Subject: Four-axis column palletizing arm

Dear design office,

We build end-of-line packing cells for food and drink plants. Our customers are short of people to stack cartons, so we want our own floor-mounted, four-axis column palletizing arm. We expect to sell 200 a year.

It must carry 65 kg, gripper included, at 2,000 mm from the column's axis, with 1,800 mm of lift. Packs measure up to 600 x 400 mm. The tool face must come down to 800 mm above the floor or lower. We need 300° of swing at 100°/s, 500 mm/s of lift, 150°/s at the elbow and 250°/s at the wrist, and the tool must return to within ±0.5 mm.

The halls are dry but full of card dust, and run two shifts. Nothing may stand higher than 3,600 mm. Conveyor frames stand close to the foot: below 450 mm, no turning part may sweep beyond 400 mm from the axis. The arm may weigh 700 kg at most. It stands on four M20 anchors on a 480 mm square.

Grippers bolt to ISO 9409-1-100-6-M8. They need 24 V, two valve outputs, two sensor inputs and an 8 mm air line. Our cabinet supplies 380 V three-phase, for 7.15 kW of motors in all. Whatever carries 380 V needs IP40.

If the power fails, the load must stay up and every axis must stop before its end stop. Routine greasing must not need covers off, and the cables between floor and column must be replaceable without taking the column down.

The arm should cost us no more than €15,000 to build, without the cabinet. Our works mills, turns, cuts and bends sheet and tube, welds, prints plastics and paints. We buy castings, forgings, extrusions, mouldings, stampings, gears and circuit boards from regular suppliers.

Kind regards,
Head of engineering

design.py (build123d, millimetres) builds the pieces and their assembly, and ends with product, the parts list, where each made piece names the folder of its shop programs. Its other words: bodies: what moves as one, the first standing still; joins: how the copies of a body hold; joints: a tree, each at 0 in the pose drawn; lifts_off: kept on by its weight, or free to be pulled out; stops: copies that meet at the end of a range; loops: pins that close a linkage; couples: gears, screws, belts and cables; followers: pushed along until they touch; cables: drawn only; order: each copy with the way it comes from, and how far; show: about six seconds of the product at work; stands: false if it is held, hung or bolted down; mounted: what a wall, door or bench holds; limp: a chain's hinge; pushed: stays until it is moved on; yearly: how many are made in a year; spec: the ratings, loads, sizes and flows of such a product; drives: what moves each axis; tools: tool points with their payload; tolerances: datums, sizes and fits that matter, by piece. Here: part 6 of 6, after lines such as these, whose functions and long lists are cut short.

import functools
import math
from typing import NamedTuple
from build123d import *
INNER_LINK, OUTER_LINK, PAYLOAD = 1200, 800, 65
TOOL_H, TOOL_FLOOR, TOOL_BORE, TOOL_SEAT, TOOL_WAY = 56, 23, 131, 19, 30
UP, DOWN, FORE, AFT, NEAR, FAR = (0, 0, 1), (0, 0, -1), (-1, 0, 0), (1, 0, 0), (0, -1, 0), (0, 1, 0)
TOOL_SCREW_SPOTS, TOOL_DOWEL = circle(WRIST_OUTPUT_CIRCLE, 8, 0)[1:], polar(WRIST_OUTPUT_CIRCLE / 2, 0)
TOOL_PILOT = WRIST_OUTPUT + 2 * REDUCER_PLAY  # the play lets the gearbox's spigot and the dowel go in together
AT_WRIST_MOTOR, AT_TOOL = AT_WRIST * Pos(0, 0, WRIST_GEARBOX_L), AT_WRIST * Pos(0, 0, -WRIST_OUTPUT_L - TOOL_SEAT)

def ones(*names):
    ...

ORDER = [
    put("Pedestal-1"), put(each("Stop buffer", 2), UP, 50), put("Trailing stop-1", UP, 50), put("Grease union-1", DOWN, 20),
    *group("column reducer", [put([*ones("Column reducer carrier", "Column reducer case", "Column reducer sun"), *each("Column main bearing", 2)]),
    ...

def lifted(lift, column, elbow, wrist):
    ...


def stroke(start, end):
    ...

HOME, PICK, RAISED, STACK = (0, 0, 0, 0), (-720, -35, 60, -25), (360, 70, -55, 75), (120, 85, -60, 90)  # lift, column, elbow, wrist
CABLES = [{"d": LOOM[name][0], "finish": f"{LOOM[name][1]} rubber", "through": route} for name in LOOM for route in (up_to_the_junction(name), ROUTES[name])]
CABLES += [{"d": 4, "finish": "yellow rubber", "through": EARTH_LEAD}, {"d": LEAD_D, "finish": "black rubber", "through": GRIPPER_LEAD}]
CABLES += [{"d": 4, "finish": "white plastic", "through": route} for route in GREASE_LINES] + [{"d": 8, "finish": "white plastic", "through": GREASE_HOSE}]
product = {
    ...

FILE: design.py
    "drives": [
        {"joint": "column", "by": ones("Column motor", "Column rotor"), "rated": 1100, "peak": 2750, "speed": 100, "brake": True},  # 9.2 N m x 153 at 80%; the controller's limit, since from the motor's 117 the brake would have 2 degrees to spare
        {"joint": "lift", "by": ones("Lift motor", "Lift rotor"), "rated": 2750, "peak": 5500, "speed": 600, "brake": True},  # 6.4 N m x 15 on a radius of 30 mm at 87%
        {"joint": "elbow", "by": ones("Elbow motor", "Elbow rotor"), "rated": 400, "peak": 1000, "speed": 171, "brake": True},  # 4.8 N m x 105 at 80%; the peak is held under the reducer's
        {"joint": "wrist", "by": ones("Wrist motor", "Wrist rotor"), "rated": 100, "peak": 250, "speed": 296, "brake": True},  # of the 130 N m that motor and gearbox give
    ],
    "tools": [{"on": "Tool flange-1", "at": list(AT_TOOL.position), "payload_kg": PAYLOAD}],
    "cables": CABLES,
    "order": ORDER,  # greasing and zeroing follow, and are not listed
    "show": [step for start, end in ((HOME, PICK), (PICK, RAISED), (RAISED, STACK)) for step in stroke(start, end)] + [{"move": {"column": 0, "elbow": 0, "wrist": 0}, "seconds": 1.5}, lifted(*HOME)],
    "tolerances": {"Tool flange": {"features": [{"at": at, "d": d, "size": "H7", "position": 0.03}  # the pilot and the dowel, which meet the gearbox's output together
                                                for at, d in (([0, 0, TOOL_SEAT + 2], TOOL_PILOT), ([*TOOL_DOWEL[:2], TOOL_SEAT - 5], 6))]}},
    "stands": False,
    "mounted": ["Pedestal-1"],
    "spec": {"grams": 618000, "volts": 380, "watts": 7150,
             "ip": 40,  # of all that carries 380 V; the 24 V tool board lies open
             "mates": [["Tool flange-1", "PCD 100"], ["Pedestal-1", "holes 480"]],
             "loads": [{"on": "Tool flange-1", "newtons": round(9.81 * PAYLOAD), "way": list(DOWN)}]},
}
